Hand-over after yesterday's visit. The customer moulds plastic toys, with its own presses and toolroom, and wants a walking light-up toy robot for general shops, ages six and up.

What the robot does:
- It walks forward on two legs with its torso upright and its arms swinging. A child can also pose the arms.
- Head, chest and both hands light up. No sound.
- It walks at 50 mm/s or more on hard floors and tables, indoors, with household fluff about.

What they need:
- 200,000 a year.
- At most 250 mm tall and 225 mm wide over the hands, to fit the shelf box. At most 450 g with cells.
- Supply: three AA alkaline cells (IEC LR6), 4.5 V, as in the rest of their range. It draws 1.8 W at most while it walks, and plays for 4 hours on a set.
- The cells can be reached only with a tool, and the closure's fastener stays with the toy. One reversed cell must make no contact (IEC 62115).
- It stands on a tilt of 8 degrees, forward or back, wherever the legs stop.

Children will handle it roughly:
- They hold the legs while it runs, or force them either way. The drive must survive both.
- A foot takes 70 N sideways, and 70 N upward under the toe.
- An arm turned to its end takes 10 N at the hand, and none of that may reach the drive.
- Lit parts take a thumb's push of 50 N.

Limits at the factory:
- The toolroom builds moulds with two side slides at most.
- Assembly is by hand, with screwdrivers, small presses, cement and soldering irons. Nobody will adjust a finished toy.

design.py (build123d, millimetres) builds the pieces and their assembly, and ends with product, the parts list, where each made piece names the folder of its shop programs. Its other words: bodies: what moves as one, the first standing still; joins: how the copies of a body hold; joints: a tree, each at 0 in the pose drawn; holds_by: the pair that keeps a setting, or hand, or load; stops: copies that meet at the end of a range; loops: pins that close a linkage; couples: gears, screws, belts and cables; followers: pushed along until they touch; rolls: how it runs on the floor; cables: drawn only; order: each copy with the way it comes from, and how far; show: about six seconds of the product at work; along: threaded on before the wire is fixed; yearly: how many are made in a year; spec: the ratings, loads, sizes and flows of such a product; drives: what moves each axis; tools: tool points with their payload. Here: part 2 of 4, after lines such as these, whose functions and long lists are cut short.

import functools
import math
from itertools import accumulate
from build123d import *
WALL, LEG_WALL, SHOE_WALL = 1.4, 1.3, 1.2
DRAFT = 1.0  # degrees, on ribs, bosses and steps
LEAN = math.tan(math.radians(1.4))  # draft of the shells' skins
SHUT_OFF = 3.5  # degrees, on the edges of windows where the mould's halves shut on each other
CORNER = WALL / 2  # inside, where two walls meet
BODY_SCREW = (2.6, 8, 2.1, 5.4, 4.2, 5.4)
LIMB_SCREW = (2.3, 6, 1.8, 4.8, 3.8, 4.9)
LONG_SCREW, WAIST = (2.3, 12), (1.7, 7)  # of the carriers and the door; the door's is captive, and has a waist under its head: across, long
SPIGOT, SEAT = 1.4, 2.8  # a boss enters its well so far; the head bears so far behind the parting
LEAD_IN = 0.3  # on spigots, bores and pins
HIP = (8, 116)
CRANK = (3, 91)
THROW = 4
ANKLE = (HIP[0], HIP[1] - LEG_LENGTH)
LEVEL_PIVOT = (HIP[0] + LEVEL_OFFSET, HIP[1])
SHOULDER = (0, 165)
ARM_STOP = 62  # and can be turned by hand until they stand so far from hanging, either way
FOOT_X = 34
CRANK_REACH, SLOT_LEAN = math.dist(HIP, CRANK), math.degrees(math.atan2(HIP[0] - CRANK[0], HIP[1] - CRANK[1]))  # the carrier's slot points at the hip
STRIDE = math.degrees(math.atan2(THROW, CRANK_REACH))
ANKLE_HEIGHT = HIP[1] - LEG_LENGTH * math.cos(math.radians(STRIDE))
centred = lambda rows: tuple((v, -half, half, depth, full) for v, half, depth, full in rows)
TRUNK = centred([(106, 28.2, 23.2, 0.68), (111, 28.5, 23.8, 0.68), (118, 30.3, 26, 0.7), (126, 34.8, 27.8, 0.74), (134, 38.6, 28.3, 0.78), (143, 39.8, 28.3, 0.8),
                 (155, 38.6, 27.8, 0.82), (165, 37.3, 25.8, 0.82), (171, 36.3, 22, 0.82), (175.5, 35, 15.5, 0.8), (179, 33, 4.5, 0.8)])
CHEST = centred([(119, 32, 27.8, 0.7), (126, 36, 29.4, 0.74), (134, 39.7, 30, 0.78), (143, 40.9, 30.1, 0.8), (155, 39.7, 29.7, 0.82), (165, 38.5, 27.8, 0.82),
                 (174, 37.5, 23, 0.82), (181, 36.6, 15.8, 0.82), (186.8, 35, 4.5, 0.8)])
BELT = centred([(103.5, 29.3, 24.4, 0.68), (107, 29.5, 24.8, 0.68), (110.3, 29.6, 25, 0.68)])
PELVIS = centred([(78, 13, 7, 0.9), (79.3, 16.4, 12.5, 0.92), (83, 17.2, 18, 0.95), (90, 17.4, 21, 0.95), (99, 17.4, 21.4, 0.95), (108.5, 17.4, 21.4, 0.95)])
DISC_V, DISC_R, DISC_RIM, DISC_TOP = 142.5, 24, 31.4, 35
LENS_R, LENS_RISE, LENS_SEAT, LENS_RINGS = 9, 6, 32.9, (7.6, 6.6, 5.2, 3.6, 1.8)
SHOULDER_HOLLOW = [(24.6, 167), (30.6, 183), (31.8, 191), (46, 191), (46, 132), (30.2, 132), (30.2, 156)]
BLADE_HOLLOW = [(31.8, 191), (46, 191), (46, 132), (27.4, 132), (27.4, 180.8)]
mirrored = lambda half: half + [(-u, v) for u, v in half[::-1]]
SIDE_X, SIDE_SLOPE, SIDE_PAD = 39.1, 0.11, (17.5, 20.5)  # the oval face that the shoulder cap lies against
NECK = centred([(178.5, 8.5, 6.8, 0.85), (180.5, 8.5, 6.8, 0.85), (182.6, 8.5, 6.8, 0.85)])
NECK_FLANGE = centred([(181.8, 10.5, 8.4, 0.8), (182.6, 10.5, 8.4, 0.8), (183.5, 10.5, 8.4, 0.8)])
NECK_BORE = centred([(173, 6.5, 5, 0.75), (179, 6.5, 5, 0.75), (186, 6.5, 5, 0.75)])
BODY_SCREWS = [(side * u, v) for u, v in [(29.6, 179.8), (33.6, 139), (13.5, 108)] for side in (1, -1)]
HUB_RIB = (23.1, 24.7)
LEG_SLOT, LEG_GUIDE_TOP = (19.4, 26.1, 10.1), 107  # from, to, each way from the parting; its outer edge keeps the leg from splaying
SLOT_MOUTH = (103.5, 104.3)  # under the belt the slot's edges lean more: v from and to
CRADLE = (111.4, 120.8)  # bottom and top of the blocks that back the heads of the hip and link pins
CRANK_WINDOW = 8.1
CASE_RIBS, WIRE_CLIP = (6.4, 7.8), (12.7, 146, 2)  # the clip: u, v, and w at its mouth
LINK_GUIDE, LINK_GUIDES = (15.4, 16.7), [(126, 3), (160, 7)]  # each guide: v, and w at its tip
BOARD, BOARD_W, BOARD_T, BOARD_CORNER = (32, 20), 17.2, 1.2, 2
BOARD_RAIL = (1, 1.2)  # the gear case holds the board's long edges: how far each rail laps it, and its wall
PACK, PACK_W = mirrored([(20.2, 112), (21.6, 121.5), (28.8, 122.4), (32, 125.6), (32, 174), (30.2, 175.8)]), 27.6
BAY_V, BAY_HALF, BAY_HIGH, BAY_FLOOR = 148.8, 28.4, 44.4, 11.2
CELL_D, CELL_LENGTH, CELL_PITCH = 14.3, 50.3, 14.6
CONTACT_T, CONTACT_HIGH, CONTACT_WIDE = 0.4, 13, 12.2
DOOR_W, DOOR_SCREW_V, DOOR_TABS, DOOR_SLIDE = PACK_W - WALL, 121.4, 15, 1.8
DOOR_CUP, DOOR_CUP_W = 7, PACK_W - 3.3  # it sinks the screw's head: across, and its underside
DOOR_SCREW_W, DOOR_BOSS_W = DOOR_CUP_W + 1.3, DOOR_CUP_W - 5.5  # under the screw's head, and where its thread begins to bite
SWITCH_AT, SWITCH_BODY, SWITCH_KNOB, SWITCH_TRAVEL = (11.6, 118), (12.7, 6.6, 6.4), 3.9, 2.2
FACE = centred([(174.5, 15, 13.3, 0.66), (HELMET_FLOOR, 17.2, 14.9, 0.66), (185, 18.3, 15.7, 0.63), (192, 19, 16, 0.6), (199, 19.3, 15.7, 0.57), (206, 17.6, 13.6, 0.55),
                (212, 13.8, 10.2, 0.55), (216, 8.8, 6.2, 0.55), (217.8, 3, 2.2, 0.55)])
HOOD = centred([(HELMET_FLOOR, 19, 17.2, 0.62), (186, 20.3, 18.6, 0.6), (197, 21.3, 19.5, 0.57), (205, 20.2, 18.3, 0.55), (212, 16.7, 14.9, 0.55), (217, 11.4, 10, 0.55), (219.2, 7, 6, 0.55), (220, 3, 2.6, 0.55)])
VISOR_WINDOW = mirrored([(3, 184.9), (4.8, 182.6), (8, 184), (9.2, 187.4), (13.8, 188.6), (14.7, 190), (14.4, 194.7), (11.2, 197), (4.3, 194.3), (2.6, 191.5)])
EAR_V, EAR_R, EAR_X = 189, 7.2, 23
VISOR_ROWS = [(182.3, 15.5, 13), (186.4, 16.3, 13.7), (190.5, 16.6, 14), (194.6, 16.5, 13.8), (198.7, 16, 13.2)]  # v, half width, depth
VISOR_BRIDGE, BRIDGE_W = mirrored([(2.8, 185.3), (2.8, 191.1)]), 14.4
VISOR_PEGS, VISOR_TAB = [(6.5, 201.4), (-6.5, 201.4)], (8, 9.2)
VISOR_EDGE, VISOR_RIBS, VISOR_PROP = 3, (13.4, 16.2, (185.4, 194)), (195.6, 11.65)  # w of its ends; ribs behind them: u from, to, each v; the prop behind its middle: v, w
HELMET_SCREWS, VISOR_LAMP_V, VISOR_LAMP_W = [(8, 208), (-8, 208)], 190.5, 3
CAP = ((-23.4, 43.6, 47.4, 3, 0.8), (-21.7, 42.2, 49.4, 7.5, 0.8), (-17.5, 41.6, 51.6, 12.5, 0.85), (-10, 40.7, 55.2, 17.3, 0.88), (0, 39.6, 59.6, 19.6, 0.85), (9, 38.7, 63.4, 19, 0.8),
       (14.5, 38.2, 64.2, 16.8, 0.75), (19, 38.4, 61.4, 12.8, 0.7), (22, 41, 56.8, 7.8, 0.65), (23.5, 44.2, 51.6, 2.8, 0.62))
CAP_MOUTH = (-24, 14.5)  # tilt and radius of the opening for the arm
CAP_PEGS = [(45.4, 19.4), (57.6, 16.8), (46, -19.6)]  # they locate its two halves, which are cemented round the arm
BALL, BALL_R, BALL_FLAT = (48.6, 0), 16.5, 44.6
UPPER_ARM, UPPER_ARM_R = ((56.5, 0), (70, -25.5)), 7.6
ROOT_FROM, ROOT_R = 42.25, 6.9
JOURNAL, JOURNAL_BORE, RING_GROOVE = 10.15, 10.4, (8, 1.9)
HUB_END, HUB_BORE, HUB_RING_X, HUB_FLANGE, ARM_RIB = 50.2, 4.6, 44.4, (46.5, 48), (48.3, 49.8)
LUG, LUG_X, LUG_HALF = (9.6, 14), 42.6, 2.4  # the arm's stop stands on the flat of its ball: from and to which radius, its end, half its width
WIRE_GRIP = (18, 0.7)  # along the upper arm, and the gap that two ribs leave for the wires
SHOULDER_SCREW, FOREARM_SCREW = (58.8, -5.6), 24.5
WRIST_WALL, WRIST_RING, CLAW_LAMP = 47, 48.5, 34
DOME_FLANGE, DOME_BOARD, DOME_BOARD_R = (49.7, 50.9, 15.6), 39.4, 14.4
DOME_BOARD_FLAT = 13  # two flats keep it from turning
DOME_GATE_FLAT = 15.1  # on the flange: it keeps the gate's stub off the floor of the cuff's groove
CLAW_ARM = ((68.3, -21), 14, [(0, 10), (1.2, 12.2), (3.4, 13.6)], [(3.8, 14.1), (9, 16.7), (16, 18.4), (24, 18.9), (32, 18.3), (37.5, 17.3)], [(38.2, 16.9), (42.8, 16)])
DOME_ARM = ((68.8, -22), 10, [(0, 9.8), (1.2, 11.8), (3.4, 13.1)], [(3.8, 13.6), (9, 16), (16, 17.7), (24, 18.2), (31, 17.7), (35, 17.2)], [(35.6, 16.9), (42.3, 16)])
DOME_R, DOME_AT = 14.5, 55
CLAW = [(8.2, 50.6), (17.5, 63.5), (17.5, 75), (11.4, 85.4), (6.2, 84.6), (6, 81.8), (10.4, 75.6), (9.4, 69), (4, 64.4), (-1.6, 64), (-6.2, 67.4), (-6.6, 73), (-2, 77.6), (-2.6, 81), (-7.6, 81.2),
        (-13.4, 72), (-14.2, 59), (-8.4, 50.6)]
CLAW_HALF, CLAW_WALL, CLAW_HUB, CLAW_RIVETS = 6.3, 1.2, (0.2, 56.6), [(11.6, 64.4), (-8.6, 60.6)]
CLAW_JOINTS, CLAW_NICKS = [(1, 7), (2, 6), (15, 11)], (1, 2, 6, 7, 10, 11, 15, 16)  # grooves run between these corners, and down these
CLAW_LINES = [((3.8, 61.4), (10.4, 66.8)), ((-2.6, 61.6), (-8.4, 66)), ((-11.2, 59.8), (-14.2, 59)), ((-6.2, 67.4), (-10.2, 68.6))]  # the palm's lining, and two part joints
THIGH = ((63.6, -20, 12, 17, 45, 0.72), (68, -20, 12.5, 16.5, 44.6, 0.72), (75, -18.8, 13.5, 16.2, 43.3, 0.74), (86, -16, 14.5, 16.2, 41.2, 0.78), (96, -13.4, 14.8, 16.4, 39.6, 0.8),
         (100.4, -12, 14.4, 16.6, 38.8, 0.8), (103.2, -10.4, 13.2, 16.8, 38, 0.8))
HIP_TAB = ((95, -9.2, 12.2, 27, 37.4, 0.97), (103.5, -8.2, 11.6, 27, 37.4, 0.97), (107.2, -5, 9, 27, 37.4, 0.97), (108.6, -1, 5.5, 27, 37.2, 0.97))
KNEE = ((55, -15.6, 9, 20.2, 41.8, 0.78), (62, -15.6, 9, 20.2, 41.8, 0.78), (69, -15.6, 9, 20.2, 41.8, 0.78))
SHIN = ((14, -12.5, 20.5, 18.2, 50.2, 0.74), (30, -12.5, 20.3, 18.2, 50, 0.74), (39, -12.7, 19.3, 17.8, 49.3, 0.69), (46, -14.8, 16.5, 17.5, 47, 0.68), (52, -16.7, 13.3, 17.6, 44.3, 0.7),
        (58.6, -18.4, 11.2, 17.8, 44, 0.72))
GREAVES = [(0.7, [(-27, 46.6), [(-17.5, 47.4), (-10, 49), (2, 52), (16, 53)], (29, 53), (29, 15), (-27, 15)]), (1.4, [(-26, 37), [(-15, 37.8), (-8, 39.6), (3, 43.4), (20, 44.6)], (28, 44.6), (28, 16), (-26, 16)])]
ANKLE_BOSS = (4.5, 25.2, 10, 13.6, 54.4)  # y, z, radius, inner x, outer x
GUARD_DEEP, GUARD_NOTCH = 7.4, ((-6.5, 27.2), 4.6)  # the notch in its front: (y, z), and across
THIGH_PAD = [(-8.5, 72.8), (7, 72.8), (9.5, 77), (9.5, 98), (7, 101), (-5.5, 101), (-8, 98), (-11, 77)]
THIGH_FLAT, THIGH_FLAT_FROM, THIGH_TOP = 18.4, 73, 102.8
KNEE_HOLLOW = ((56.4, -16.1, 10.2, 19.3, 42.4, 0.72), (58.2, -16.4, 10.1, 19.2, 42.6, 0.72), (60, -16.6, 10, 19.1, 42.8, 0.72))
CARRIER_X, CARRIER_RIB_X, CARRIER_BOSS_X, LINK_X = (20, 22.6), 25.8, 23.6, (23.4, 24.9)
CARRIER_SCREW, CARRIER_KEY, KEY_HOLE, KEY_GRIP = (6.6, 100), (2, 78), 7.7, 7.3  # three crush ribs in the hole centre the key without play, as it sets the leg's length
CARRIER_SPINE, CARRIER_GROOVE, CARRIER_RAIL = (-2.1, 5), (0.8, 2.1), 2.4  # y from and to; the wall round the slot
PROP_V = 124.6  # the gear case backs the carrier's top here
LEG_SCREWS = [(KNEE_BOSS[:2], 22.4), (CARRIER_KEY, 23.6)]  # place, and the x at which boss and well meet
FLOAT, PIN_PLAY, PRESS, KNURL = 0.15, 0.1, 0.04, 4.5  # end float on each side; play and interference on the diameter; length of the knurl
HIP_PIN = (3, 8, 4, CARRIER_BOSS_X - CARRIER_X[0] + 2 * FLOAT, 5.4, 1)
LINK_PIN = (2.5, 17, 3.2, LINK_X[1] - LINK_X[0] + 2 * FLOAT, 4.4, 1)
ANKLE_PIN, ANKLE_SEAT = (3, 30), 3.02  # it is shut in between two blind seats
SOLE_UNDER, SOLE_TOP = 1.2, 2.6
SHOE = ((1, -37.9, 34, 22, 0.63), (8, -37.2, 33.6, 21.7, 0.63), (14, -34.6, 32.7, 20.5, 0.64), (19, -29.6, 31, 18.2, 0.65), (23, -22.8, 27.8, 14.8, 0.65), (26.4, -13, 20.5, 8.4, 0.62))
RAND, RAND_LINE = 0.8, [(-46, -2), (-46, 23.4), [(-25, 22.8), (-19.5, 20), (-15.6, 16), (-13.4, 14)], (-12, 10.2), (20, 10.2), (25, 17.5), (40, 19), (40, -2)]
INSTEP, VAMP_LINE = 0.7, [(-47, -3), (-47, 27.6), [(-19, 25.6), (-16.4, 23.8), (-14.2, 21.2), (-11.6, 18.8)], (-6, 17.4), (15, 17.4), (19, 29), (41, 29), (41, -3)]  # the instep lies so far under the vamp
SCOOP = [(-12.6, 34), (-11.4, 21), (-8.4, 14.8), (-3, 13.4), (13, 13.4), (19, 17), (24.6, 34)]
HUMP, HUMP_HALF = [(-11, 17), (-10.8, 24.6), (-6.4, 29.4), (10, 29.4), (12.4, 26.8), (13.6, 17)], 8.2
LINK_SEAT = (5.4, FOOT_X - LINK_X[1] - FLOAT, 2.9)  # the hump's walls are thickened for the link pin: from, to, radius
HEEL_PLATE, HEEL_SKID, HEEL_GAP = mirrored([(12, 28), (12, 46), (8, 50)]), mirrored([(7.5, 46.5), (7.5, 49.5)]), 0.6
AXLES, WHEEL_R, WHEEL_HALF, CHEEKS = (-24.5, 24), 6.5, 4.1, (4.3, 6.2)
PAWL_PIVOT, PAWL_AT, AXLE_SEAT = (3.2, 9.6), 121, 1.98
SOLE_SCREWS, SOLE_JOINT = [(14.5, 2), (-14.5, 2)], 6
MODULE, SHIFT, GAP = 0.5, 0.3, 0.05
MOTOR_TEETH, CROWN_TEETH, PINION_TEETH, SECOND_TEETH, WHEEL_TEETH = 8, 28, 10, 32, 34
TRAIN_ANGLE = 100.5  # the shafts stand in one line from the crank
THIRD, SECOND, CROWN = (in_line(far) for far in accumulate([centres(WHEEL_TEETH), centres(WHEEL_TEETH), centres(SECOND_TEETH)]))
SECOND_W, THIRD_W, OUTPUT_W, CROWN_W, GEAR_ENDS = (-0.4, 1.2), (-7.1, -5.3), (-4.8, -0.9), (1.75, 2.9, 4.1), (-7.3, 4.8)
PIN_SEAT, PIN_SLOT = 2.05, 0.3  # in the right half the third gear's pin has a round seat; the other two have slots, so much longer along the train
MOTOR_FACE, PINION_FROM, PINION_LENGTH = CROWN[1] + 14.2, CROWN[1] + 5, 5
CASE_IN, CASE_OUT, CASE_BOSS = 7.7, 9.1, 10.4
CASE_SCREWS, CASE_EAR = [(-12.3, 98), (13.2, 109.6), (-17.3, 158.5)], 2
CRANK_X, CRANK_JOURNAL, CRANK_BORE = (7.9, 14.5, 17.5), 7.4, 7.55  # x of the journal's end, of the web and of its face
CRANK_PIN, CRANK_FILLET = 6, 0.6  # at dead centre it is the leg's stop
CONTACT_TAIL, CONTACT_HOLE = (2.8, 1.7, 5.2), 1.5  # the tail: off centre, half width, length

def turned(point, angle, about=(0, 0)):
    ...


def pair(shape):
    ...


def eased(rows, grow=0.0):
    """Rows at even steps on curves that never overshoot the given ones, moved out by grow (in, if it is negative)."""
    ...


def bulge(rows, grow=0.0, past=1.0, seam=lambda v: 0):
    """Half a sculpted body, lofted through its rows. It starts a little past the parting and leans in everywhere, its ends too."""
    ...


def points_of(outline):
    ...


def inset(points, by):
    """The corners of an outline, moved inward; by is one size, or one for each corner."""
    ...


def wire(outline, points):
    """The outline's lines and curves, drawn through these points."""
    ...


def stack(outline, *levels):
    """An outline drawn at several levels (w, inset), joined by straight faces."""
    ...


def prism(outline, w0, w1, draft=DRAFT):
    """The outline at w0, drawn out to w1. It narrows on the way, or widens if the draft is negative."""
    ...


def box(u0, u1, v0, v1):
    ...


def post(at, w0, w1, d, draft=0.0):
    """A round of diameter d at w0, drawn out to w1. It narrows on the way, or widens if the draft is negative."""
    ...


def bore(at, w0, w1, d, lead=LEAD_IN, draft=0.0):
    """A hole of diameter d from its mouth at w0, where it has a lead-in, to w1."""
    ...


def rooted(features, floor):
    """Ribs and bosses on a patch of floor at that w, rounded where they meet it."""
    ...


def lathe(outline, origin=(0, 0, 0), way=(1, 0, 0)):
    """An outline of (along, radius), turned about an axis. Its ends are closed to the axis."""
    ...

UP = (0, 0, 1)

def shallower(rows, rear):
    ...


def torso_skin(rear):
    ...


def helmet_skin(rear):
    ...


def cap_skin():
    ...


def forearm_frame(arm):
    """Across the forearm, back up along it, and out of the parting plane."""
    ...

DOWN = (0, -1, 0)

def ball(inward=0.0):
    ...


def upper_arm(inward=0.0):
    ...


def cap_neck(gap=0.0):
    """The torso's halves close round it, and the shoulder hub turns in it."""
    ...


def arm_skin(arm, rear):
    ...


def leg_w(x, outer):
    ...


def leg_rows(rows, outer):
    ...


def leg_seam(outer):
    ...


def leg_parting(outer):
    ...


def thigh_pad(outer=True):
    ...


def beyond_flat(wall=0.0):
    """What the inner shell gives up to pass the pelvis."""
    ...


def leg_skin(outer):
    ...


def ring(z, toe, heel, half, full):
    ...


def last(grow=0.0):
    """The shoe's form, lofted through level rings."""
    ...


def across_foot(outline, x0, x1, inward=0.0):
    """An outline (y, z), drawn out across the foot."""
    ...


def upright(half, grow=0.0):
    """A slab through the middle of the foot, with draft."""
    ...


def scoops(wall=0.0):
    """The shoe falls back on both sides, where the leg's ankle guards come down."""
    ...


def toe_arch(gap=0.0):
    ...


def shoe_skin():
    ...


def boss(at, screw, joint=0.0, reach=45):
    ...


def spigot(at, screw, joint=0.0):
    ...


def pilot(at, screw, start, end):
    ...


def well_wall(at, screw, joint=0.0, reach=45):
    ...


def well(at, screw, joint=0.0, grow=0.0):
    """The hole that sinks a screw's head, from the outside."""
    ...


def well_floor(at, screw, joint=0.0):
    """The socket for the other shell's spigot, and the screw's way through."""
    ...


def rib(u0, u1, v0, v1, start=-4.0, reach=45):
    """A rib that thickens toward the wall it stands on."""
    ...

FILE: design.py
# ================================================================ torso
def torso_room(rear, wall=WALL):
    with BuildPart() as room:
        add(bulge(shallower(TRUNK, rear), -wall, 2))
        if rear:  # where the back meets the top
            fillet(room.faces().sort_by(Axis.Y)[-1].edges().sort_by(Axis.Z)[-1], CORNER)
        add(bulge(shallower(BELT, rear), -wall, 2.2))
        add(bulge(shallower(PELVIS, rear), -wall, 2.4))
        add(pair(bulge(shallower(CHEST, rear), -wall, 2.6) & prism(inset(BLADE_HOLLOW if rear else SHOULDER_HOLLOW, wall - WALL), -1.7, 40)))
        if rear:
            add(prism(inset(mirrored([(18.4, 114), (19.6, 123.4), (19.6, 128)]), wall - WALL), 12, DOOR_W - wall))
        else:
            lift = WALL - wall
            add(lathe([(18, 22.3 + lift), (29.4 + lift, 22 + lift), (32.2 + lift, 13), (LENS_SEAT + lift, 11.3)], (0, DISC_V, 0), UP))
    return room.part


def leaning(opening, at, out):
    """An opening ends at this place (u, v), just outside the skin, in a face that leans."""
    return opening.split(Plane((*at, 0), z_dir=Vector(*out).normalized() + Vector(0, 0, math.tan(math.radians(SHUT_OFF)))), Keep.BOTTOM)


def flared(u0, u1, v0, v1, w0, w1):
    """A window with these sizes at w1. Toward w0 it widens, most on the three sides that shut on the other half of the mould."""
    steep, slight = ((w1 - w0) * math.tan(math.radians(angle)) for angle in (SHUT_OFF, 0.6))
    rings = [(box(u0 - steep, u1 + steep, v0 - steep, v1 + slight), w0), (box(u0, u1, v0, v1), w1)]
    return Solid.make_loft([Wire.make_polygon([(*corner, w) for corner in corners]) for corners, w in rings], ruled=True)


def torso_openings(rear):
    """The ways out through the rim: neck, shoulder caps, leg carriers, levelling links and cranks."""
    deep = CRANK[0] if rear else -CRANK[0]
    mouth = CRANK_WINDOW + (deep + 5) * math.tan(math.radians(SHUT_OFF))
    window = [(-mouth, -5), [turned((CRANK_WINDOW, deep), a, (0, deep)) for a in (176, 135, 90, 45, 4)], (mouth, -5)]
    crank = Solid.extrude(Face(wire(window, [(CRANK_X[1] - 1, CRANK[1] + v, w) for v, w in points_of(window)])), (6, 0, 0))
    hub = leaning(Pos(0, SHOULDER[1]) * cap_neck(0.12), (SIDE_X + 0.9, SHOULDER[1]), (1, SIDE_SLOPE))
    slots = [prism(box(*LEG_SLOT[:2], SLOT_MOUTH[0] + 0.4, LEG_GUIDE_TOP + 0.8), -3, LEG_SLOT[2], 0.6), flared(*LEG_SLOT[:2], *SLOT_MOUTH, -3.5, LEG_SLOT[2])]
    slots += [prism(box(LINK_X[0], LINK_X[1] + 0.6, LEG_GUIDE_TOP, 110.2), -2.5, LEG_SLOT[2] - 0.6, 0.6)] * (not rear)
    neck = leaning(bulge(NECK_BORE, past=3), (0, NECK_FLANGE[-1][0] + 0.9), (0, 1))
    return [neck, *pair(hub), *(way for slot in slots for way in pair(slot)), *pair(leaning(crank, (PELVIS[-1][2] + 1.1, 0), (1, 0)))]


def side_ribs():
    """The inner bearings of the shoulder hubs, and the guides of the leg carriers."""
    bearing = rib(*HUB_RIB, SHOULDER[1] - 9.5, SHOULDER[1] + 9.5).cut(lathe([(20, JOURNAL_BORE / 2), (28, JOURNAL_BORE / 2)], (0, SHOULDER[1], 0)))
    return pair(bearing) + pair(rib(LEG_SLOT[1] - 0.6, 31, 104, LEG_GUIDE_TOP))


def cradles(pin, w, x):
    """Forks that take the heads of two pins at depth w, beyond x, so that a push on a foot goes into the torso and doesn't break the case's bosses."""
    r, v = pin[4] / 2 + FLOAT, HIP[1]
    fork = [(v - r - 0.5, w - 3.2), (v - r, w - 1.6), [turned((v + r - 0.02, w), a, (v, w)) for a in (178, 135, 90, 45, 2)], (v + r, w - 1.6), (v + r + 0.5, w - 3.2)]
    slot = Solid.extrude(Face(wire(fork, [(x - 1, *p) for p in points_of(fork)])), (1 + 2 * FLOAT + pin[5], 0, 0))
    return pair(rib(x + 2 * FLOAT + 0.1, 34, *CRADLE, start=w - 2).cut(slot))


def make_torso_front():
    board_stop = rib(BOARD[0] / 2 + 0.4, BOARD[0] / 2 + 1.6, DISC_V - 2.5, DISC_V + 2.5, start=BOARD_W - 0.6)
    with BuildPart() as front:
        add(torso_skin(rear=False))
        # the collars on the two lowest bosses clamp the gear case's ears
        inside = [*(boss(at, BODY_SCREW, -4) for at in BODY_SCREWS), *(post(at, CASE_EAR, 45, 7.4, -0.6) for at in BODY_SCREWS[-2:]), *side_ribs(),
                  *pair(board_stop), *cradles(LINK_PIN, -LEVEL_PIVOT[0], LINK_X[1]), *pair(rib(*CASE_RIBS, 155, 160, start=11.75 - CROWN[0])),
                  *(guide for v, w in LINK_GUIDES for guide in pair(rib(*LINK_GUIDE, v - 3.5, v + 3.5, start=w)))]
        add(torso_room(rear=False).cut(*inside), mode=Mode.SUBTRACT)
        add(torso_openings(rear=False), mode=Mode.SUBTRACT)
        split(bisect_by=Plane.XY)
        add([spigot(at, BODY_SCREW) for at in BODY_SCREWS])
        add([pilot(at, BODY_SCREW, -SPIGOT, deep) for at, deep in zip(BODY_SCREWS, (10.5, 10.5, 16, 16, 18.5, 18.5))], mode=Mode.SUBTRACT)
        add(post((0, DISC_V), DISC_RIM, DISC_TOP + 2, 2 * LENS_R + 0.3), mode=Mode.SUBTRACT)
    return front.part


def door_outline(gap=0.0, slide=0.0):
    low, high, half = BAY_V - BAY_HIGH / 2 - 1.2 - gap - slide, BAY_V + BAY_HIGH / 2 + gap, BAY_HALF + 1.1 + gap
    tip = DOOR_SCREW_V - 3.9 - gap - slide
    return mirrored([(2.4 + gap, tip), (4 + gap, tip + 1.6), (4 + gap, low), (half - 2.4, low), (half, low + 2.4), (half, high)])


def bay(grow=0.0):
    """The room for the cells, open to the back. Its floor is rounded along the cells, and square at the ends, where the contacts stand."""
    room = prism(box(-BAY_HALF - grow, BAY_HALF + grow, BAY_V - BAY_HIGH / 2 - grow, BAY_V + BAY_HIGH / 2 + grow), BAY_FLOOR - grow, PACK_W + 8, -0.55)
    return room.fillet(CORNER + grow, room.edges().group_by(Axis.Z)[0].filter_by(Axis.X))


def contact_holders():
    """Lips that the contacts slide behind."""
    face, top, bottom = BAY_HALF - CONTACT_T - 0.15, BAY_FLOOR + CONTACT_HIGH - 3, BAY_FLOOR - 0.5
    edge, part = CELL_PITCH + CONTACT_WIDE / 2 + 0.1, CELL_PITCH / 2
    tee = lambda v: [(face - 1.15, v - 2.2), (face, v - 2.2), (face, v - 1.1), (face + 1.5, v - 1.1), (face + 1.5, v + 1.1), (face, v + 1.1), (face, v + 2.2), (face - 1.15, v + 2.2)]
    return [stack([(side * u, BAY_V + v) for u, v in tee(at)], (bottom, 0), (top, 0.11)) for side in (1, -1) for at in (edge + 1.1, -edge - 1.1, side * part)]


def cell_ribs():
    """Low ribs between the cells."""
    return rooted([prism(box(-20, 20, BAY_V + v - 0.9, BAY_V + v + 0.9), BAY_FLOOR - 0.5, BAY_FLOOR + 3.4, 6) for v in (CELL_PITCH / 2, -CELL_PITCH / 2)], BAY_FLOOR)


def tab_windows():
    top = BAY_V + BAY_HIGH / 2
    return pair(flared(DOOR_TABS - 3.2, DOOR_TABS + 3.2, top - 0.2, top + 2.4, 8, DOOR_W + 0.15))


def contact_tails():
    """Slots in the bay's floor for the tails of the four contacts."""
    places = [(side, BAY_V + side * (v - CONTACT_TAIL[0])) for side in (1, -1) for v in (CELL_PITCH, -CELL_PITCH / 2)]
    return [prism(box(side * (BAY_HALF - 1.1), side * BAY_HALF, v - 2, v + 2), 8, BAY_FLOOR, 0) for side, v in places]


def door_socket():
    """Room for the door's cup to slide, and below it for the screw, which hangs from the door when it is undone."""
    with BuildPart() as socket:
        for w, wide in [(DOOR_CUP_W, DOOR_CUP + 0.4), (DOOR_BOSS_W, LONG_SCREW[0] + 0.6)]:
            with BuildSketch(Plane.XY.offset(w)):
                with Locations((0, DOOR_SCREW_V - DOOR_SLIDE / 2)):
                    SlotCenterToCenter(DOOR_SLIDE, wide, rotation=90)
            extrude(amount=DOOR_W + 0.7 - w, taper=-0.6)
    return socket.part


def make_torso_rear():
    (u, v), (long, wide, deep), (clip_u, clip_v, clip_w) = SWITCH_AT, SWITCH_BODY, WIRE_CLIP
    seat, screw_tip, knob = DOOR_W - WALL, DOOR_SCREW_W - LONG_SCREW[1], SWITCH_KNOB / 2 + 0.3
    with BuildPart() as rear:
        add(torso_skin(rear=True))
        pocket = rib(u - long / 2 - 1.2, u + long / 2 + 2.5, v - wide / 2 - 2.5, v + wide / 2 + 1.2, start=seat - 3)
        screw_way = rib(-2.8, 2.8, DOOR_SCREW_V - DOOR_SLIDE - 2.8, 126, start=DOOR_BOSS_W - 1.2)
        inside = [*(well_wall(at, BODY_SCREW, -4) for at in BODY_SCREWS), bay(WALL), *side_ribs(), *cradles(HIP_PIN, HIP[0], CARRIER_BOSS_X), pocket, screw_way,
                  boss((0, DOOR_SCREW_V), LIMB_SCREW, screw_tip - 0.6), rib(-5, 6.2, 113, 126, start=DOOR_CUP_W - 1.6),
                  *pair(rib(*CASE_RIBS, 144, 156, start=CROWN[0] + 11.75, reach=BAY_FLOOR)),
                  *(jaw for out in (0.5, -1.8) for jaw in pair(rib(clip_u + out, clip_u + out + 1.3, clip_v - 1.5, clip_v + 1.5, start=clip_w, reach=BAY_FLOOR)))]
        add(torso_room(rear=True).cut(*inside), mode=Mode.SUBTRACT)
        add(torso_openings(rear=True), mode=Mode.SUBTRACT)
        split(bisect_by=Plane.XY)
        add([bay().cut(*contact_holders(), cell_ribs()), prism(door_outline(0.2, DOOR_SLIDE), DOOR_W, PACK_W + 2, -DRAFT)], mode=Mode.SUBTRACT)
        add([well(at, BODY_SCREW) for at in BODY_SCREWS] + [well_floor(at, BODY_SCREW) for at in BODY_SCREWS], mode=Mode.SUBTRACT)
        add([*tab_windows(), *contact_tails(), door_socket()], mode=Mode.SUBTRACT)
        add([post((0, DOOR_SCREW_V), screw_tip - 2, PACK_W, LIMB_SCREW[2]), prism(box(u - long / 2 - 0.1, u + long / 2 + 0.1, v - wide / 2 - 0.1, v + wide / 2 + 0.1), seat - 4, seat, 0),
             prism(box(u - knob - SWITCH_TRAVEL / 2, u + knob + SWITCH_TRAVEL / 2, v - knob, v + knob), seat - 1, PACK_W + 1, 0)], mode=Mode.SUBTRACT)
    return rear.part


def make_cell_door():
    """Its hole is narrower than the screw's thread, which is driven through it once; the screw's waist then turns in it, and the screw stays with the door."""
    top = BAY_V + BAY_HIGH / 2
    with BuildPart() as door:
        add(prism(door_outline(), DOOR_W, PACK_W))
        add(pair(prism(box(DOOR_TABS - 2.9, DOOR_TABS + 2.9, top - 1.8, top + 1.4), DOOR_W, DOOR_W - 1.3)))
        add(post((0, DOOR_SCREW_V), DOOR_W, DOOR_CUP_W, DOOR_CUP, DRAFT))
        add([prism(box(-8, 8, v, v + 1), PACK_W, PACK_W + 0.4, 20) for v in (130, 132.4, 134.8)])
        add([post((0, DOOR_SCREW_V), DOOR_CUP_W - 1, PACK_W, WAIST[0] + 0.2), post((0, DOOR_SCREW_V), DOOR_SCREW_W, PACK_W + 1, 4.7, -DRAFT)], mode=Mode.SUBTRACT)
    return door.part


def make_chest_lens():
    """Smooth outside; inside, it is stepped in rings that spread the lamp's light."""
    top, wall, (edge, knee) = DISC_TOP - LENS_SEAT + LENS_RISE, 1.2, (LENS_R - 0.1, 2.4)
    crown = (edge**2 + (top - knee) ** 2) / (2 * (top - knee))
    ceiling = lambda r: top - crown + math.sqrt((crown - wall) ** 2 - r**2)
    steps = [corner for r, inner in zip(LENS_RINGS, (*LENS_RINGS[1:], 0)) for corner in ((r, ceiling(r)), (inner and inner + 0.15, ceiling(r)))]
    with BuildPart() as lens:
        with BuildSketch(Plane.XZ):
            with BuildLine():
                Polyline((edge, knee), (LENS_R, 0), (LENS_R + 1.9, 0), (LENS_R + 2, -wall), (LENS_RINGS[0] + 0.2, -wall), *steps, (0, top))
                TangentArc((0, top), (edge, knee), tangent=(1, 0))
            make_face()
        revolve(axis=Axis.Z)
    return lens.part


# ================================================================ helmet
def helmet_room(rear, wall=WALL):
    in_ears = lathe([(-EAR_X + 0.6 + wall, 0), (-EAR_X + 0.9 + wall, EAR_R - wall - 0.3), (EAR_X - 0.9 - wall, EAR_R - wall - 0.3), (EAR_X - 0.6 - wall, 0)], (0, EAR_V, 0))
    return bulge(HOOD if rear else FACE[1:], -wall, 2).fuse(in_ears)


def neck_notch():
    return bulge(centred([(v, NECK[0][2] + 0.12, NECK[0][3] + 0.12, NECK[0][4]) for v in (176, 180, 184.5)]), past=1.8)


def visor_window():
    return prism(VISOR_WINDOW, 4, 22, -0.7)


def make_helmet_front():
    with BuildPart() as front:
        add(helmet_skin(rear=False))
        add(helmet_room(rear=False).cut(*(boss(at, LIMB_SCREW, -4) for at in HELMET_SCREWS), *(post(at, VISOR_TAB[1], 30, 3.4, -DRAFT) for at in VISOR_PEGS)), mode=Mode.SUBTRACT)
        add([neck_notch(), visor_window()], mode=Mode.SUBTRACT)
        split(bisect_by=Plane.XY)
        add([spigot(at, LIMB_SCREW) for at in HELMET_SCREWS] + [post(at, VISOR_TAB[1] + 0.5, VISOR_TAB[0] - 0.8, 2) for at in VISOR_PEGS])
        add([pilot(at, LIMB_SCREW, -SPIGOT, 8.5) for at in HELMET_SCREWS], mode=Mode.SUBTRACT)
    return front.part


def make_helmet_rear():
    lamp, (near, far, levels), (prop_v, prop_w) = (0, VISOR_LAMP_V), VISOR_RIBS, VISOR_PROP
    with BuildPart() as rear:
        add(helmet_skin(rear=True))
        holder = post(lamp, VISOR_LAMP_W - 1.6, 30, 8, -0.6)
        ribs = [piece for v in levels for piece in pair(rib(near, 24, v - 0.6, v + 0.6))]
        add(helmet_room(rear=True).cut(*(well_wall(at, LIMB_SCREW, -4) for at in HELMET_SCREWS), holder, *ribs), mode=Mode.SUBTRACT)
        add(neck_notch(), mode=Mode.SUBTRACT)
        split(bisect_by=Plane.XY)
        # four ribs and a prop reach forward to the visor, and take a finger's push on it
        add([piece for v in levels for piece in pair(prism(box(near + 0.05, far, v - 0.6, v + 0.6), 0.5, 0.1 - VISOR_EDGE, 0.6))])
        add(post((0, prop_v), -prop_w, 18.6, 2.9, -0.55))
        add([well(at, LIMB_SCREW) for at in HELMET_SCREWS] + [well_floor(at, LIMB_SCREW) for at in HELMET_SCREWS], mode=Mode.SUBTRACT)
        # the lamp's flange is glued into the holder, and its wires leave by the slit
        add([post(lamp, 0, VISOR_LAMP_W, 5.95), post(lamp, 0, 17, 5, 0.6), prism(box(-1.9, 1.9, lamp[1] - 6, lamp[1]), 0, 9, 0.6)], mode=Mode.SUBTRACT)
    return rear.part


def visor_room(wall=1.3):
    rows = [(VISOR_ROWS[0][0] - 3, *VISOR_ROWS[0][1:]), *VISOR_ROWS[1:]]
    return bulge(centred([(v - wall * (k == 4), half - wall - 0.2, depth - wall - 0.2, 0.53) for k, (v, half, depth) in enumerate(rows)]))


def visor_notch():
    """The roof is open under the tab, for the core."""
    return prism(box(-9.55, 9.55, 196, 204.8), 0, VISOR_TAB[0], SHUT_OFF)


def make_visor():
    corners = [(half * math.sin(a), v + (0.02 if k == 0 else -0.02 if k == 4 else 0) * depth * math.cos(a), depth * math.cos(a))
               for k, (v, half, depth) in enumerate(VISOR_ROWS) for a in (math.radians(n) for n in range(-96 + 8 * (k % 2), 97, 16))]
    with BuildPart() as visor:
        ConvexPolyhedron(corners, align=Align.NONE)
        add([prism(mirrored([(9, 197), (9, 202.4), (7.6, 203.8)]), *VISOR_TAB), prism(VISOR_BRIDGE, BRIDGE_W - 1.4, BRIDGE_W, 12)])
        add([visor_room(), visor_notch(), *(post(at, VISOR_TAB[0] - 1, VISOR_TAB[1] + 1, 2.15) for at in VISOR_PEGS)], mode=Mode.SUBTRACT)
        split(bisect_by=Plane.XY.offset(VISOR_EDGE))
    return visor.part


# ================================================================ shoulder caps and arms
def cap_room(wall=WALL):
    return bulge(CAP[1:], -wall, 2)


def cap_openings():
    """Room for the arm's ball with a blunt lip round it, for the swing of the upper arm below it, and for the hub."""
    swing = lathe([(52, 14), (54.4, 15), (60, 24), (64, 24)]) & prism(box(50, 66, -30, 3.4), -3, 30, SHUT_OFF)
    mouth = lathe([(8, CAP_MOUTH[1]), (18, CAP_MOUTH[1] + 0.4)], BALL, turned((1, 0), CAP_MOUTH[0]))
    return [ball(-0.5), mouth, swing, lathe([(30, JOURNAL_BORE / 2), (44, JOURNAL_BORE / 2)])]


def cap_stop():
    """The arm's lug meets this rib, so that a forced arm loads the cap and not the links."""
    (v0, w0), (v1, w1) = (turned((r, LUG_HALF), ARM_STOP) for r in (LUG[0] - 0.4, LUG[1] + 0.4))
    return Solid.extrude(Face(Wire.make_polygon([(38, v, w) for v, w in [(v0 - 1.4, w0), (v0, w0), (v1, w1), (v1 + 0.15, 23), (v0 - 1.6, 23)]])), (7.5, 0, 0))


def cap_half(pegged):
    with BuildPart() as cap:
        add([cap_skin(), cap_neck()])
        add(cap_room().cut(cap_stop(), *(post(at, -4, 30, 3.9, -0.6) for at in CAP_PEGS)), mode=Mode.SUBTRACT)
        add(cap_openings(), mode=Mode.SUBTRACT)
        split(bisect_by=Plane.XY)
        if pegged:
            add([lathe([(-3, 0.7), (-2.6, 1), (0.5, 1)], (*at, 0), UP) for at in CAP_PEGS])
        else:
            add([post(at, -1, 4.5, 2.18, 0.6) for at in CAP_PEGS], mode=Mode.SUBTRACT)
            mirror(about=Plane.YZ, mode=Mode.REPLACE)
    return cap.part


def make_cap_half_with_pegs():
    return cap_half(pegged=True)


def make_cap_half_with_sockets():
    return cap_half(pegged=False)


def arm_room(arm, wall=WALL):
    belly = [(s, r - wall * 1.05) for s, r in arm[3]]
    if arm is CLAW_ARM:
        cuff = [(42.8, 16 - wall), (WRIST_WALL - 0.5 + WALL - wall, 16 - wall), (WRIST_WALL + WALL - wall, 7.4)]
    else:
        cuff = [(42.3, 16.2 - wall), (DOME_FLANGE[0] - 0.5, 16.2 - wall)]
    return (forearm_frame(arm) * lathe([(wall - 0.6, 0), (wall, 10.4 - wall / 2), belly, *cuff], way=DOWN)).fuse(upper_arm(wall))


def arm_openings(arm):
    """The bore for the hub, and the one for the claw's neck or the dome's flange."""
    start, end, r = DOME_FLANGE
    if arm is CLAW_ARM:
        cuff = [(WRIST_WALL - 1, JOURNAL_BORE / 2), (56, JOURNAL_BORE / 2)]
    else:
        cuff = [(start - 2, DOME_R - 0.2), (start - 0.3, DOME_R + 0.3), (start - 0.15, r + 0.2), (end + 0.15, r + 0.2), (end + 0.3, DOME_R + 0.2), (58, DOME_R + 0.2)]
    return [lathe([(ROOT_FROM - 3, JOURNAL_BORE / 2), (HUB_END + 0.3, JOURNAL_BORE / 2)]), forearm_frame(arm) * lathe(cuff, way=DOWN)]


def arm_screws(arm):
    return [SHOULDER_SCREW, turned((arm[0][0], arm[0][1] - FOREARM_SCREW), arm[1], arm[0])]


def upper_arm_frame(along):
    (u0, v0), (u1, v1) = UPPER_ARM
    return Pos(u0, v0) * Rot(0, 0, math.degrees(math.atan2(u1 - u0, v0 - v1))) * Pos(0, -along)

def arm_half(arm, rear):
    frame, screws = forearm_frame(arm), arm_screws(arm)
    inside = [(well_wall if rear else boss)(at, LIMB_SCREW, -4) for at in screws]
    inside += [rib(*ARM_RIB, -BALL_R, BALL_R), rib(BALL_FLAT + 0.5, ARM_RIB[1] - 0.5, LUG[0] + 1.4, LUG[0] + 2.8), upper_arm_frame(WIRE_GRIP[0]) * rib(-6.4, 6.4, -0.6, 0.6, start=WIRE_GRIP[1] / 2, reach=6.4)]
    if arm is CLAW_ARM:
        inside.append(frame * rib(-4.6, 4.6, -CLAW_LAMP - 2.1, -CLAW_LAMP + 1.1))
    else:
        near, far = DOME_BOARD - 0.15, DOME_BOARD + BOARD_T + 0.15
        grip = [(near - 2.2, 15.4), (near - 1, 13.2), (near - 0.1, 13.2), (near, DOME_BOARD_R + 0.2), (far, DOME_BOARD_R + 0.2), (far + 0.1, 13.2), (far + 1, 13.2), (far + 2.2, 15.4)]
        inside.append(frame * lathe([(near - 2.1, 17), (far + 2.1, 17)], way=DOWN).cut(lathe(grip, way=DOWN)))
        inside.append(frame * prism(box(-7, 7, -far - 0.5, -near + 0.5), DOME_BOARD_FLAT + 0.25, 17, -DRAFT))
    with BuildPart() as half:
        add(arm_skin(arm, rear))
        add(arm_room(arm).cut(*inside), mode=Mode.SUBTRACT)
        add(arm_openings(arm), mode=Mode.SUBTRACT)
        split(bisect_by=Plane.XY)
        if arm is CLAW_ARM:
            add(frame * lathe([(CLAW_LAMP - 3, 2.1), (CLAW_LAMP - 0.1, 2.1), (CLAW_LAMP - 0.1, 3.05), (CLAW_LAMP + 1.1, 3.05), (CLAW_LAMP + 1.1, 2.6), (CLAW_LAMP + 4, 2.6)], way=DOWN), mode=Mode.SUBTRACT)
        if rear:
            add([well(at, LIMB_SCREW) for at in screws] + [well_floor(at, LIMB_SCREW) for at in screws], mode=Mode.SUBTRACT)
        else:
            add([spigot(at, LIMB_SCREW) for at in screws])
            add([pilot(at, LIMB_SCREW, -SPIGOT, deep) for at, deep in zip(screws, (8.5, 15))], mode=Mode.SUBTRACT)
        if rear == (arm is DOME_ARM):
            mirror(about=Plane.YZ, mode=Mode.REPLACE)
    return half.part


def make_claw_arm_front():
    return arm_half(CLAW_ARM, rear=False)


def make_claw_arm_rear():
    return arm_half(CLAW_ARM, rear=True)


def make_dome_arm_front():
    return arm_half(DOME_ARM, rear=False)


def make_dome_arm_rear():
    return arm_half(DOME_ARM, rear=True)


def claw_room(wall=CLAW_WALL):
    return stack([(u, -s) for u, s in CLAW], (-2, wall - 0.05), (CLAW_HALF - 1.3 - wall / 2, wall + 0.1), (CLAW_HALF - wall, wall + 0.5))


def claw_bore():
    return lathe([(WRIST_WALL - 4, 2.7), (CLAW[0][1] + 3, 2.7)], way=DOWN)


def claw_half(rear):
    outline, rivets, (groove, wide) = [(u, -s) for u, s in CLAW], [(u, -s) for u, s in CLAW_RIVETS], RING_GROOVE
    r = JOURNAL / 2
    neck = [(WRIST_WALL - 1.85, 0), (WRIST_WALL - 1.7, 6.9), (WRIST_WALL - 0.25, 6.9), (WRIST_WALL - 0.15, r), (WRIST_RING - wide / 2, r), (WRIST_RING - wide / 2 + 0.05, groove / 2), (WRIST_RING + wide / 2 - 0.05, groove / 2),
            (WRIST_RING + wide / 2, r), (CLAW[0][1] + 0.8, r)]
    with BuildPart() as half:
        add(stack(outline, (-1, 0), (CLAW_HALF - 1.6, 0.12), (CLAW_HALF, 1.3)))
        add(lathe(neck, way=DOWN))
        add(lathe([(CLAW_HALF - 0.5, 4.9), (CLAW_HALF + 0.9, 4.6), (CLAW_HALF + 0.9, 3.7), (CLAW_HALF + 0.3, 3.3), (CLAW_HALF + 0.6, 0)], (CLAW_HUB[0], -CLAW_HUB[1], 0), UP))
        add([lathe([(CLAW_HALF - 0.5, 2.1), (CLAW_HALF + 0.4, 1.8), (CLAW_HALF + 0.4, 1.1), (CLAW_HALF + 0.1, 0.8)], (*at, 0), UP) for at in rivets])
        for (u0, s0), (u1, s1) in [(CLAW[a], CLAW[b]) for a, b in CLAW_JOINTS] + CLAW_LINES:
            long = math.hypot(u1 - u0, s1 - s0)
            add(lathe([(-0.5, 0), (0, 0.55), (long, 0.55), (long + 0.5, 0)], (u0, -s0, CLAW_HALF + 0.27), (u1 - u0, s0 - s1, 0)), mode=Mode.SUBTRACT)
        add([post(inset(outline, -0.35)[k], -2, CLAW_HALF + 1, 1.1, -1.2) for k in CLAW_NICKS], mode=Mode.SUBTRACT)
        add([claw_room().cut(*(post(at, -4, 10, 3.9, -0.6) for at in rivets)), claw_bore()], mode=Mode.SUBTRACT)
        split(bisect_by=Plane.XY)
        if rear:
            add([lathe([(-3, 0.7), (-2.6, 1), (0.5, 1)], (*at, 0), UP) for at in rivets])
        else:
            add([post(at, -1, 4.5, 2.18, 0.6) for at in rivets], mode=Mode.SUBTRACT)
            mirror(about=Plane.YZ, mode=Mode.REPLACE)
    return half.part


def make_claw_front():
    return claw_half(rear=False)


def make_claw_rear():
    return claw_half(rear=True)


def make_dome():
    """Rings of flat facets on a thin shell; its axis is z, and its flange stands on z = 0."""
    start, end, r = DOME_FLANGE
    centre, inner = DOME_AT - start, DOME_R - 1.8
    with BuildPart() as dome:
        add(lathe([(0, r), (end - start, r - 0.05), (end - start, DOME_R), (centre + DOME_R + 1, DOME_R - 0.3)], way=UP))
        split(bisect_by=Plane((DOME_GATE_FLAT, 0, 0), z_dir=(-1, 0, -LEAN)))
        for k, (rise, count) in enumerate([(7, 14), (28, 14), (48, 10), (68, 6), (90, 1)]):
            for n in range(count):
                normal = Vector(*turned((math.cos(math.radians(rise)), 0), (n + k / 2) * 360 / count), math.sin(math.radians(rise)))
                facet = Plane(Vector(0, 0, centre) + normal * (DOME_R - 0.45), z_dir=normal)
                add(Solid.make_cylinder(9, 8, facet).split(Plane.XY.offset(end - start + 0.6)), mode=Mode.SUBTRACT)
        add(lathe([(-1, inner + 0.2), [(centre + inner * math.sin(a), inner * math.cos(a) if k < 4 else 0) for k in range(5) for a in [math.radians(2 + 22 * k)]]], way=UP), mode=Mode.SUBTRACT)
    return dome.part


# ================================================================ legs
def leg_room(outer, wall=LEG_WALL):
    seam, shin, thigh = leg_seam(outer), leg_rows(SHIN, outer), leg_rows(THIGH, outer)
    y, z, r, *faces = ANKLE_BOSS
    with BuildPart() as room:
        add(bulge(thigh, -wall, 2, seam))
        if outer:
            add(bulge(leg_rows(HIP_TAB, outer), -wall - 0.2, 2.2, seam))
            add(bulge(thigh_pad(), -wall - 0.3, 2.4, seam) & prism(inset(THIGH_PAD, 2.4 + wall), 2, 20))
        else:
            add([beyond_flat(CARRIER_X[0] - THIGH_FLAT), above_roof(WALL + 0.1)], mode=Mode.SUBTRACT)
        add([bulge(leg_rows(KNEE, outer), -wall, 2.6, seam), bulge(leg_rows(KNEE_HOLLOW, outer), 0, 2.5, seam)])
        add(bulge(shin, -wall, 2.8, seam).split(Plane((0, 17, 0), z_dir=(0, 1, -LEAN))))
        for rise, outline in GREAVES:
            add(bulge(shin, rise - wall, 3 + rise, seam) & prism(inset(points_of(outline), wall + 0.6), -2.4 - rise, 25))
        add(post((y, z), 5, leg_w(faces[outer], outer) - 0.8 - WALL, 2 * (r - WALL) + 0.2, DRAFT).cut(post(GUARD_NOTCH[0], 4, 26, GUARD_NOTCH[1] + 2 * WALL, -DRAFT)))
    return room.part


def above_roof(wall=0.0):
    """The inner shell ends in a roof that swings clear of the belt."""
    y, top, fall = HIP[0], THIGH_TOP - wall, 25 * math.tan(math.radians(STRIDE + 0.5))
    return prism([(y - 25, top - fall), (y, top), (y + 25, top - fall), (y + 25, 115), (y - 25, 115)], -4, 18, -0.6 if wall else 0.6)


def in_slot(along, across=0.0):
    """A place (y, z) by the slot that the crank pin runs in; along is up from the crank's axis."""
    return turned((CRANK[0] + across, CRANK[1] + along), -SLOT_LEAN, CRANK)


def leg_top():
    """The roof, its opening for the carrier and the link, and the slot for the crank pin and the head of the carrier's screw."""
    r, end, (y, z) = CRANK_PIN / 2 + 0.65, -THROW - 0.2, CARRIER_SCREW
    slot = [(y - 2.7, 106.5), (y - 2.7, z - 1), in_slot(THROW + 2, -r), [turned(in_slot(end, r), a, in_slot(end)) for a in range(180, 361, 45)], in_slot(THROW, r), (y + 2.7, z - 1), (y + 2.7, 106.5)]
    return [above_roof(), prism(box(LEVEL_PIVOT[0] - 2.1, y + 3.4, 97.6, 106), -4, leg_w(CARRIER_X[0], False) + 0.03, 0.6), prism(slot, 8, 18, 1)]


@functools.cache
def leg_half(outer):
    pin_end, hump_side = leg_w(FOOT_X + (ANKLE_PIN[1] / 2 + 0.3) * (1 if outer else -1), outer), leg_w(FOOT_X + (HUMP_HALF + 0.25) * (1 if outer else -1), outer)
    screws, clamp = [(at, leg_w(x, outer)) for at, x in LEG_SCREWS], leg_w(CARRIER_RIB_X, outer)
    with BuildPart() as half:
        add(leg_skin(outer))
        inside = [post(ANKLE, hump_side, 30, 6, -0.6)] + [(boss if outer else well_wall)(at, LIMB_SCREW, joint) for at, joint in screws]
        inside += [boss(CARRIER_SCREW, LIMB_SCREW, clamp)] * outer
        add(leg_room(outer).cut(*inside), mode=Mode.SUBTRACT)
        split(bisect_by=leg_parting(outer))
        add(lathe([(hump_side - 0.5, ANKLE_SEAT / 2 + 0.85), (hump_side + LEAD_IN, ANKLE_SEAT / 2 + 0.05), (pin_end - 3.8, ANKLE_SEAT / 2), (pin_end, ANKLE_SEAT / 2)], (*ANKLE, 0), UP), mode=Mode.SUBTRACT)
        if outer:
            add([post(at, joint, 0.5, LIMB_SCREW[3] - 0.2, -DRAFT).fuse(spigot(at, LIMB_SCREW, joint)) for at, joint in screws])
            add(post(CARRIER_SCREW, clamp, 0.5, LIMB_SCREW[3] - 0.2, -DRAFT))
            add([pilot(at, LIMB_SCREW, joint - SPIGOT, joint + 15) for at, joint in screws] + [pilot(CARRIER_SCREW, LIMB_SCREW, clamp, clamp + 11.5)], mode=Mode.SUBTRACT)
        else:
            add(leg_top(), mode=Mode.SUBTRACT)
            add([well(at, LIMB_SCREW, joint) for at, joint in screws] + [well_floor(at, LIMB_SCREW, joint) for at, joint in screws], mode=Mode.SUBTRACT)
    return half.part


def make_left_leg_outer():
    return leg_half(outer=True)


def make_left_leg_inner():
    return mirror(leg_half(outer=False), about=Plane.YZ)


def make_right_leg_outer():
    return mirror(leg_half(outer=True), about=Plane.YZ)


def make_right_leg_inner():
    return leg_half(outer=False)


# ================================================================ feet
def cross_hole(at, d, x0=-12, x1=12):
    return Plane.YZ * post(at, x0, x1, d)


def scooped(form):
    """A room in the shoe, less the scoops, whose walls meet it in a round."""
    walls = scoops(WALL)
    room = form.cut(*walls).solid()
    return room.fillet(CORNER, [edge for edge in room.edges() if all(min(body.shell().distance_to(edge @ 0.5) for body in bodies) < 0.001 for bodies in (walls, [form]))])


def shoe_room():
    toe_to_heel = eased(SHOE, -SHOE_WALL)
    hump = (across_foot(inset(HUMP, WALL), -12, 12) & upright(HUMP_HALF, -WALL)).solid()
    with BuildPart() as room:
        add(scooped(last(-INSTEP - SHOE_WALL)))
        add(scooped(Solid.make_loft([ring(z - 2.5 * (k == 0), *rest) for k, (z, *rest) in enumerate(toe_to_heel)])) & across_foot(VAMP_LINE, -31, 31, WALL))
        add(last(RAND - SHOE_WALL - 0.1) & across_foot(RAND_LINE, -30, 30, WALL))
        add(hump.fillet(CORNER, hump.edges().filter_by_position(Axis.Z, HUMP[0][1] + 2, 40)))
    return room.part


def link_seats():
    """Pillars in the hump's two walls, with draft both ways."""
    (inner, outer, r), y = LINK_SEAT, LEVEL_PIVOT[0]
    arched = [(y - r - 0.2, SCOOP[3][1] - 0.8), [turned((y + r, ANKLE_HEIGHT), a, (y, ANKLE_HEIGHT)) for a in (176, 135, 90, 45, 4)], (y + r + 0.2, SCOOP[3][1] - 0.8)]
    outside = across_foot(arched, HUMP_HALF - 0.7, outer + 1) & prism(box(-outer - 0.12, outer + 0.12, -50, 50), ANKLE_HEIGHT - 13, 40, 0.55)
    return pair(outside), pair(rib(inner, HUMP_HALF, y - r - 2, y + r, start=ANKLE_HEIGHT - r - 0.5))


def shoe_holes(x0=-12, x1=12):
    return [cross_hole((ANKLE[0], ANKLE_HEIGHT), ANKLE_PIN[0] + PIN_PLAY, x0, x1), cross_hole((LEVEL_PIVOT[0], ANKLE_HEIGHT), LINK_PIN[0] - PRESS, x0, x1)]


def shoe_lead_ins():
    """At the mouths of the two holes, on one side."""
    return [Plane.YZ * bore((y, ANKLE_HEIGHT), x, x - 1, d - 0.1, 0.25) for y, x, d in [(ANKLE[0], HUMP_HALF - 0.05, ANKLE_PIN[0] + PIN_PLAY), (LEVEL_PIVOT[0], LINK_SEAT[1], LINK_PIN[0] - PRESS)]]


def make_shoe():
    outside, inside = link_seats()
    with BuildPart() as shoe:
        add([shoe_skin(), *outside])
        add(shoe_room().cut(*(boss(at, LIMB_SCREW, SOLE_JOINT) for at in SOLE_SCREWS), *inside), mode=Mode.SUBTRACT)
        split(bisect_by=Plane.XY.offset(SOLE_TOP))
        add([spigot(at, LIMB_SCREW, SOLE_JOINT) for at in SOLE_SCREWS])
        add([toe_arch(0.15), *(pilot(at, LIMB_SCREW, SOLE_JOINT - SPIGOT, 11.6) for at in SOLE_SCREWS)], mode=Mode.SUBTRACT)
        add(shoe_holes() + [mouth for lead_in in shoe_lead_ins() for mouth in pair(lead_in)], mode=Mode.SUBTRACT)
    return shoe.part


def sole_pins():
    """Where the axles and the pawls' pins cross the foot: (y, z)."""
    return [(y + dy, WHEEL_R + dz) for y in AXLES for dy, dz in ((0, 0), PAWL_PIVOT)]


def sole_wells(grow=0.0):
    return [post(at, SOLE_JOINT - SEAT + grow, -3, LIMB_SCREW[5] + 2 * grow, -DRAFT) for at in SOLE_SCREWS]


def make_sole():
    _, toe, heel, half, full = SHOE[0]
    edge = lambda z, out: ring(z, toe - out, heel + out, half + out, full)
    with BuildPart() as sole:
        add(Solid.make_loft([edge(SOLE_UNDER, RAND - 0.05), edge(SOLE_TOP, RAND + 0.1)], ruled=True))
        lip = (last(RAND + 0.15) & toe_arch()).cut(Solid.make_loft([edge(0, -WALL - 0.4), edge(12, -WALL - 0.1)], ruled=True))
        add(lip.split(Plane.XY.offset(SOLE_TOP)))
        add([prism(HEEL_PLATE, SOLE_TOP, SOLE_UNDER), prism(HEEL_SKID, SOLE_UNDER + 0.3, HEEL_GAP, 30)])
        for y in AXLES:
            cheek = [(y - 5.6, SOLE_TOP - 0.5), (y - 3, WHEEL_R + 2), (y + PAWL_PIVOT[0] - 2.4, WHEEL_R + PAWL_PIVOT[1] + 1.2), (y + PAWL_PIVOT[0] - 1, WHEEL_R + PAWL_PIVOT[1] + 2.5),
                     (y + PAWL_PIVOT[0] + 0.5, WHEEL_R + PAWL_PIVOT[1] + 2.5), (y + PAWL_PIVOT[0] + 2.3, WHEEL_R + PAWL_PIVOT[1] + 0.3), (y + 7, SOLE_TOP - 0.5)]
            add(pair(across_foot(cheek, 2, 9) & prism(box(CHEEKS[0] - 0.05, CHEEKS[1] + 0.15, -50, 50), 0, 22, 0.55)))
        add([post(at, SOLE_JOINT, SOLE_TOP - 0.5, LIMB_SCREW[5] + 2.4, -DRAFT) for at in SOLE_SCREWS])
        add([prism(box(-CHEEKS[0] + 0.08, CHEEKS[0] - 0.08, y - 6.2, y + 6.2), 0, SOLE_TOP + 0.3, 0) for y in AXLES], mode=Mode.SUBTRACT)
        add(sole_wells() + [well_floor(at, LIMB_SCREW, -SOLE_JOINT).mirror(Plane.XY) for at in SOLE_SCREWS], mode=Mode.SUBTRACT)
        add([cross_hole(at, AXLE_SEAT, -8, 8) for at in sole_pins()], mode=Mode.SUBTRACT)
    return sole.part


# ================================================================ gear case and gears
def case_outline():
    r, y = MODULE * (WHEEL_TEETH + 2) / 2 + 0.6, CROWN[0]
    return [[turned((CRANK[0] + r, CRANK[1]), a, CRANK) for a in range(190, 371, 45)], (8.3, 114.6), (y + 10.15, 124), (y + 10.15, MOTOR_FACE + 25.1), (y - 10.15, MOTOR_FACE + 25.1), (y - 10.15, 126), (-10.6, 111)]


def case_body():
    with BuildPart() as body:
        add(stack(case_outline(), (-1, -1.45), (CASE_OUT, -1.3)))
        fillet([edge for edge in body.edges().group_by(Axis.Z)[-1] if edge.center().Y < MOTOR_FACE + 24], CORNER + WALL)
    return body.part


def case_room():
    """Floor and walls meet in a round, but for the two ends that the motor lies against."""
    bulkhead = rib(CROWN[0] - 12, CROWN[0] + 12, MOTOR_FACE - 1.35, MOTOR_FACE - 0.15, reach=10).cut(lathe([(-3, 3.1), (3, 3.1)], (CROWN[0], MOTOR_FACE, 0), (0, 1, 0)))
    with BuildPart() as room:
        add(stack(case_outline(), (-2, -0.03), (CASE_IN, 0.07)))
        add(bulkhead, mode=Mode.SUBTRACT)
        fillet([edge for edge in room.edges().group_by(Axis.Z)[-1] if not MOTOR_FACE - 1 < edge.center().Y or edge.length > 22], CORNER)
    return room.part


def pin_slot(mouth, floor, lead):
    """It holds a gear's pin across the train and leaves it free along it, so that the left half alone sets the centres."""
    with BuildPart() as slot:
        for w, wider in [(mouth - 0.5, 2 * lead + 1), (mouth + lead, 0), (floor, 0)]:
            with BuildSketch(Plane.XY.offset(w)):
                SlotCenterToCenter(PIN_SLOT, PIN_SEAT + wider, rotation=TRAIN_ANGLE)
        loft(ruled=True)
    return slot.part


def case_openings():
    """One notch for the motor's end bell and its two tags."""
    return [prism(box(CROWN[0] - 8.7, CROWN[0] + 8.7, MOTOR_FACE + 24, MOTOR_FACE + 27.6), -2, 5.3, SHUT_OFF)]


def board_rails():
    """Two grooved rails on the front, which the main board slides into."""
    (lap, wall), face, back = BOARD_RAIL, -BOARD_W - BOARD_T - 0.1, 0.1 - BOARD_W
    root, edge = CROWN[0] - 9.6, BOARD[1] / 2 + 0.1
    rail = [(root, edge - lap), (back, edge - lap), (back, edge), (face, edge), (face, edge - lap), (face - wall, edge - lap),
            (face - wall, edge + wall), (back + wall, edge + wall), (back + wall, edge + 0.4), (root, edge + 0.4)]
    return [prism([(u, DISC_V + way * v) for u, v in rail], -1, CASE_OUT - 0.1, 0.55) for way in (1, -1)]


def hip_bracket():
    """The bosses of hip and levelling link, the web between them, and the prop for the carrier's top."""
    face, wall, rear = CARRIER_X[0] - FLOAT, CASE_OUT - CORNER - WALL, CROWN[0] + 11.2
    across = lambda u0, u1, reach: prism(box(u0, u1, PROP_V - 0.85, PROP_V + 0.85), wall, reach, 0.55)
    return [post(HIP, -1, face, 7.2, DRAFT), post(LEVEL_PIVOT, wall, LINK_X[0] - FLOAT, 6.4, DRAFT), prism(box(LEVEL_PIVOT[0], HIP[0], HIP[1] - 0.7, HIP[1] + 0.7), wall, face - 0.85, 0.6),
            across(CARRIER_GROOVE[0], 5.6, face), across(CROWN[0] - 10.6, rear, 12.6), prism(box(rear - 1.4, rear, HIP[1], PROP_V), wall, 12.6, 0.55)]


def thrust_rim():
    """In the right half: the output gear bears on it, clear of the third wheel."""
    arc = lambda r, way: [turned((CRANK[0] + r, CRANK[1]), TRAIN_ANGLE + 180 + way * a, CRANK) for a in range(-105, 106, 35)]
    return prism([arc(6, 1), arc(4.7, -1)], -OUTPUT_W[0] + 0.2, 10, -DRAFT)


def pin_seats():
    """Of the hip and link pins: place, the face of the boss, and the tail's diameter."""
    return [(HIP, CARRIER_X[0] - FLOAT, HIP_PIN[0]), (LEVEL_PIVOT, LINK_X[0] - FLOAT, LINK_PIN[0])]
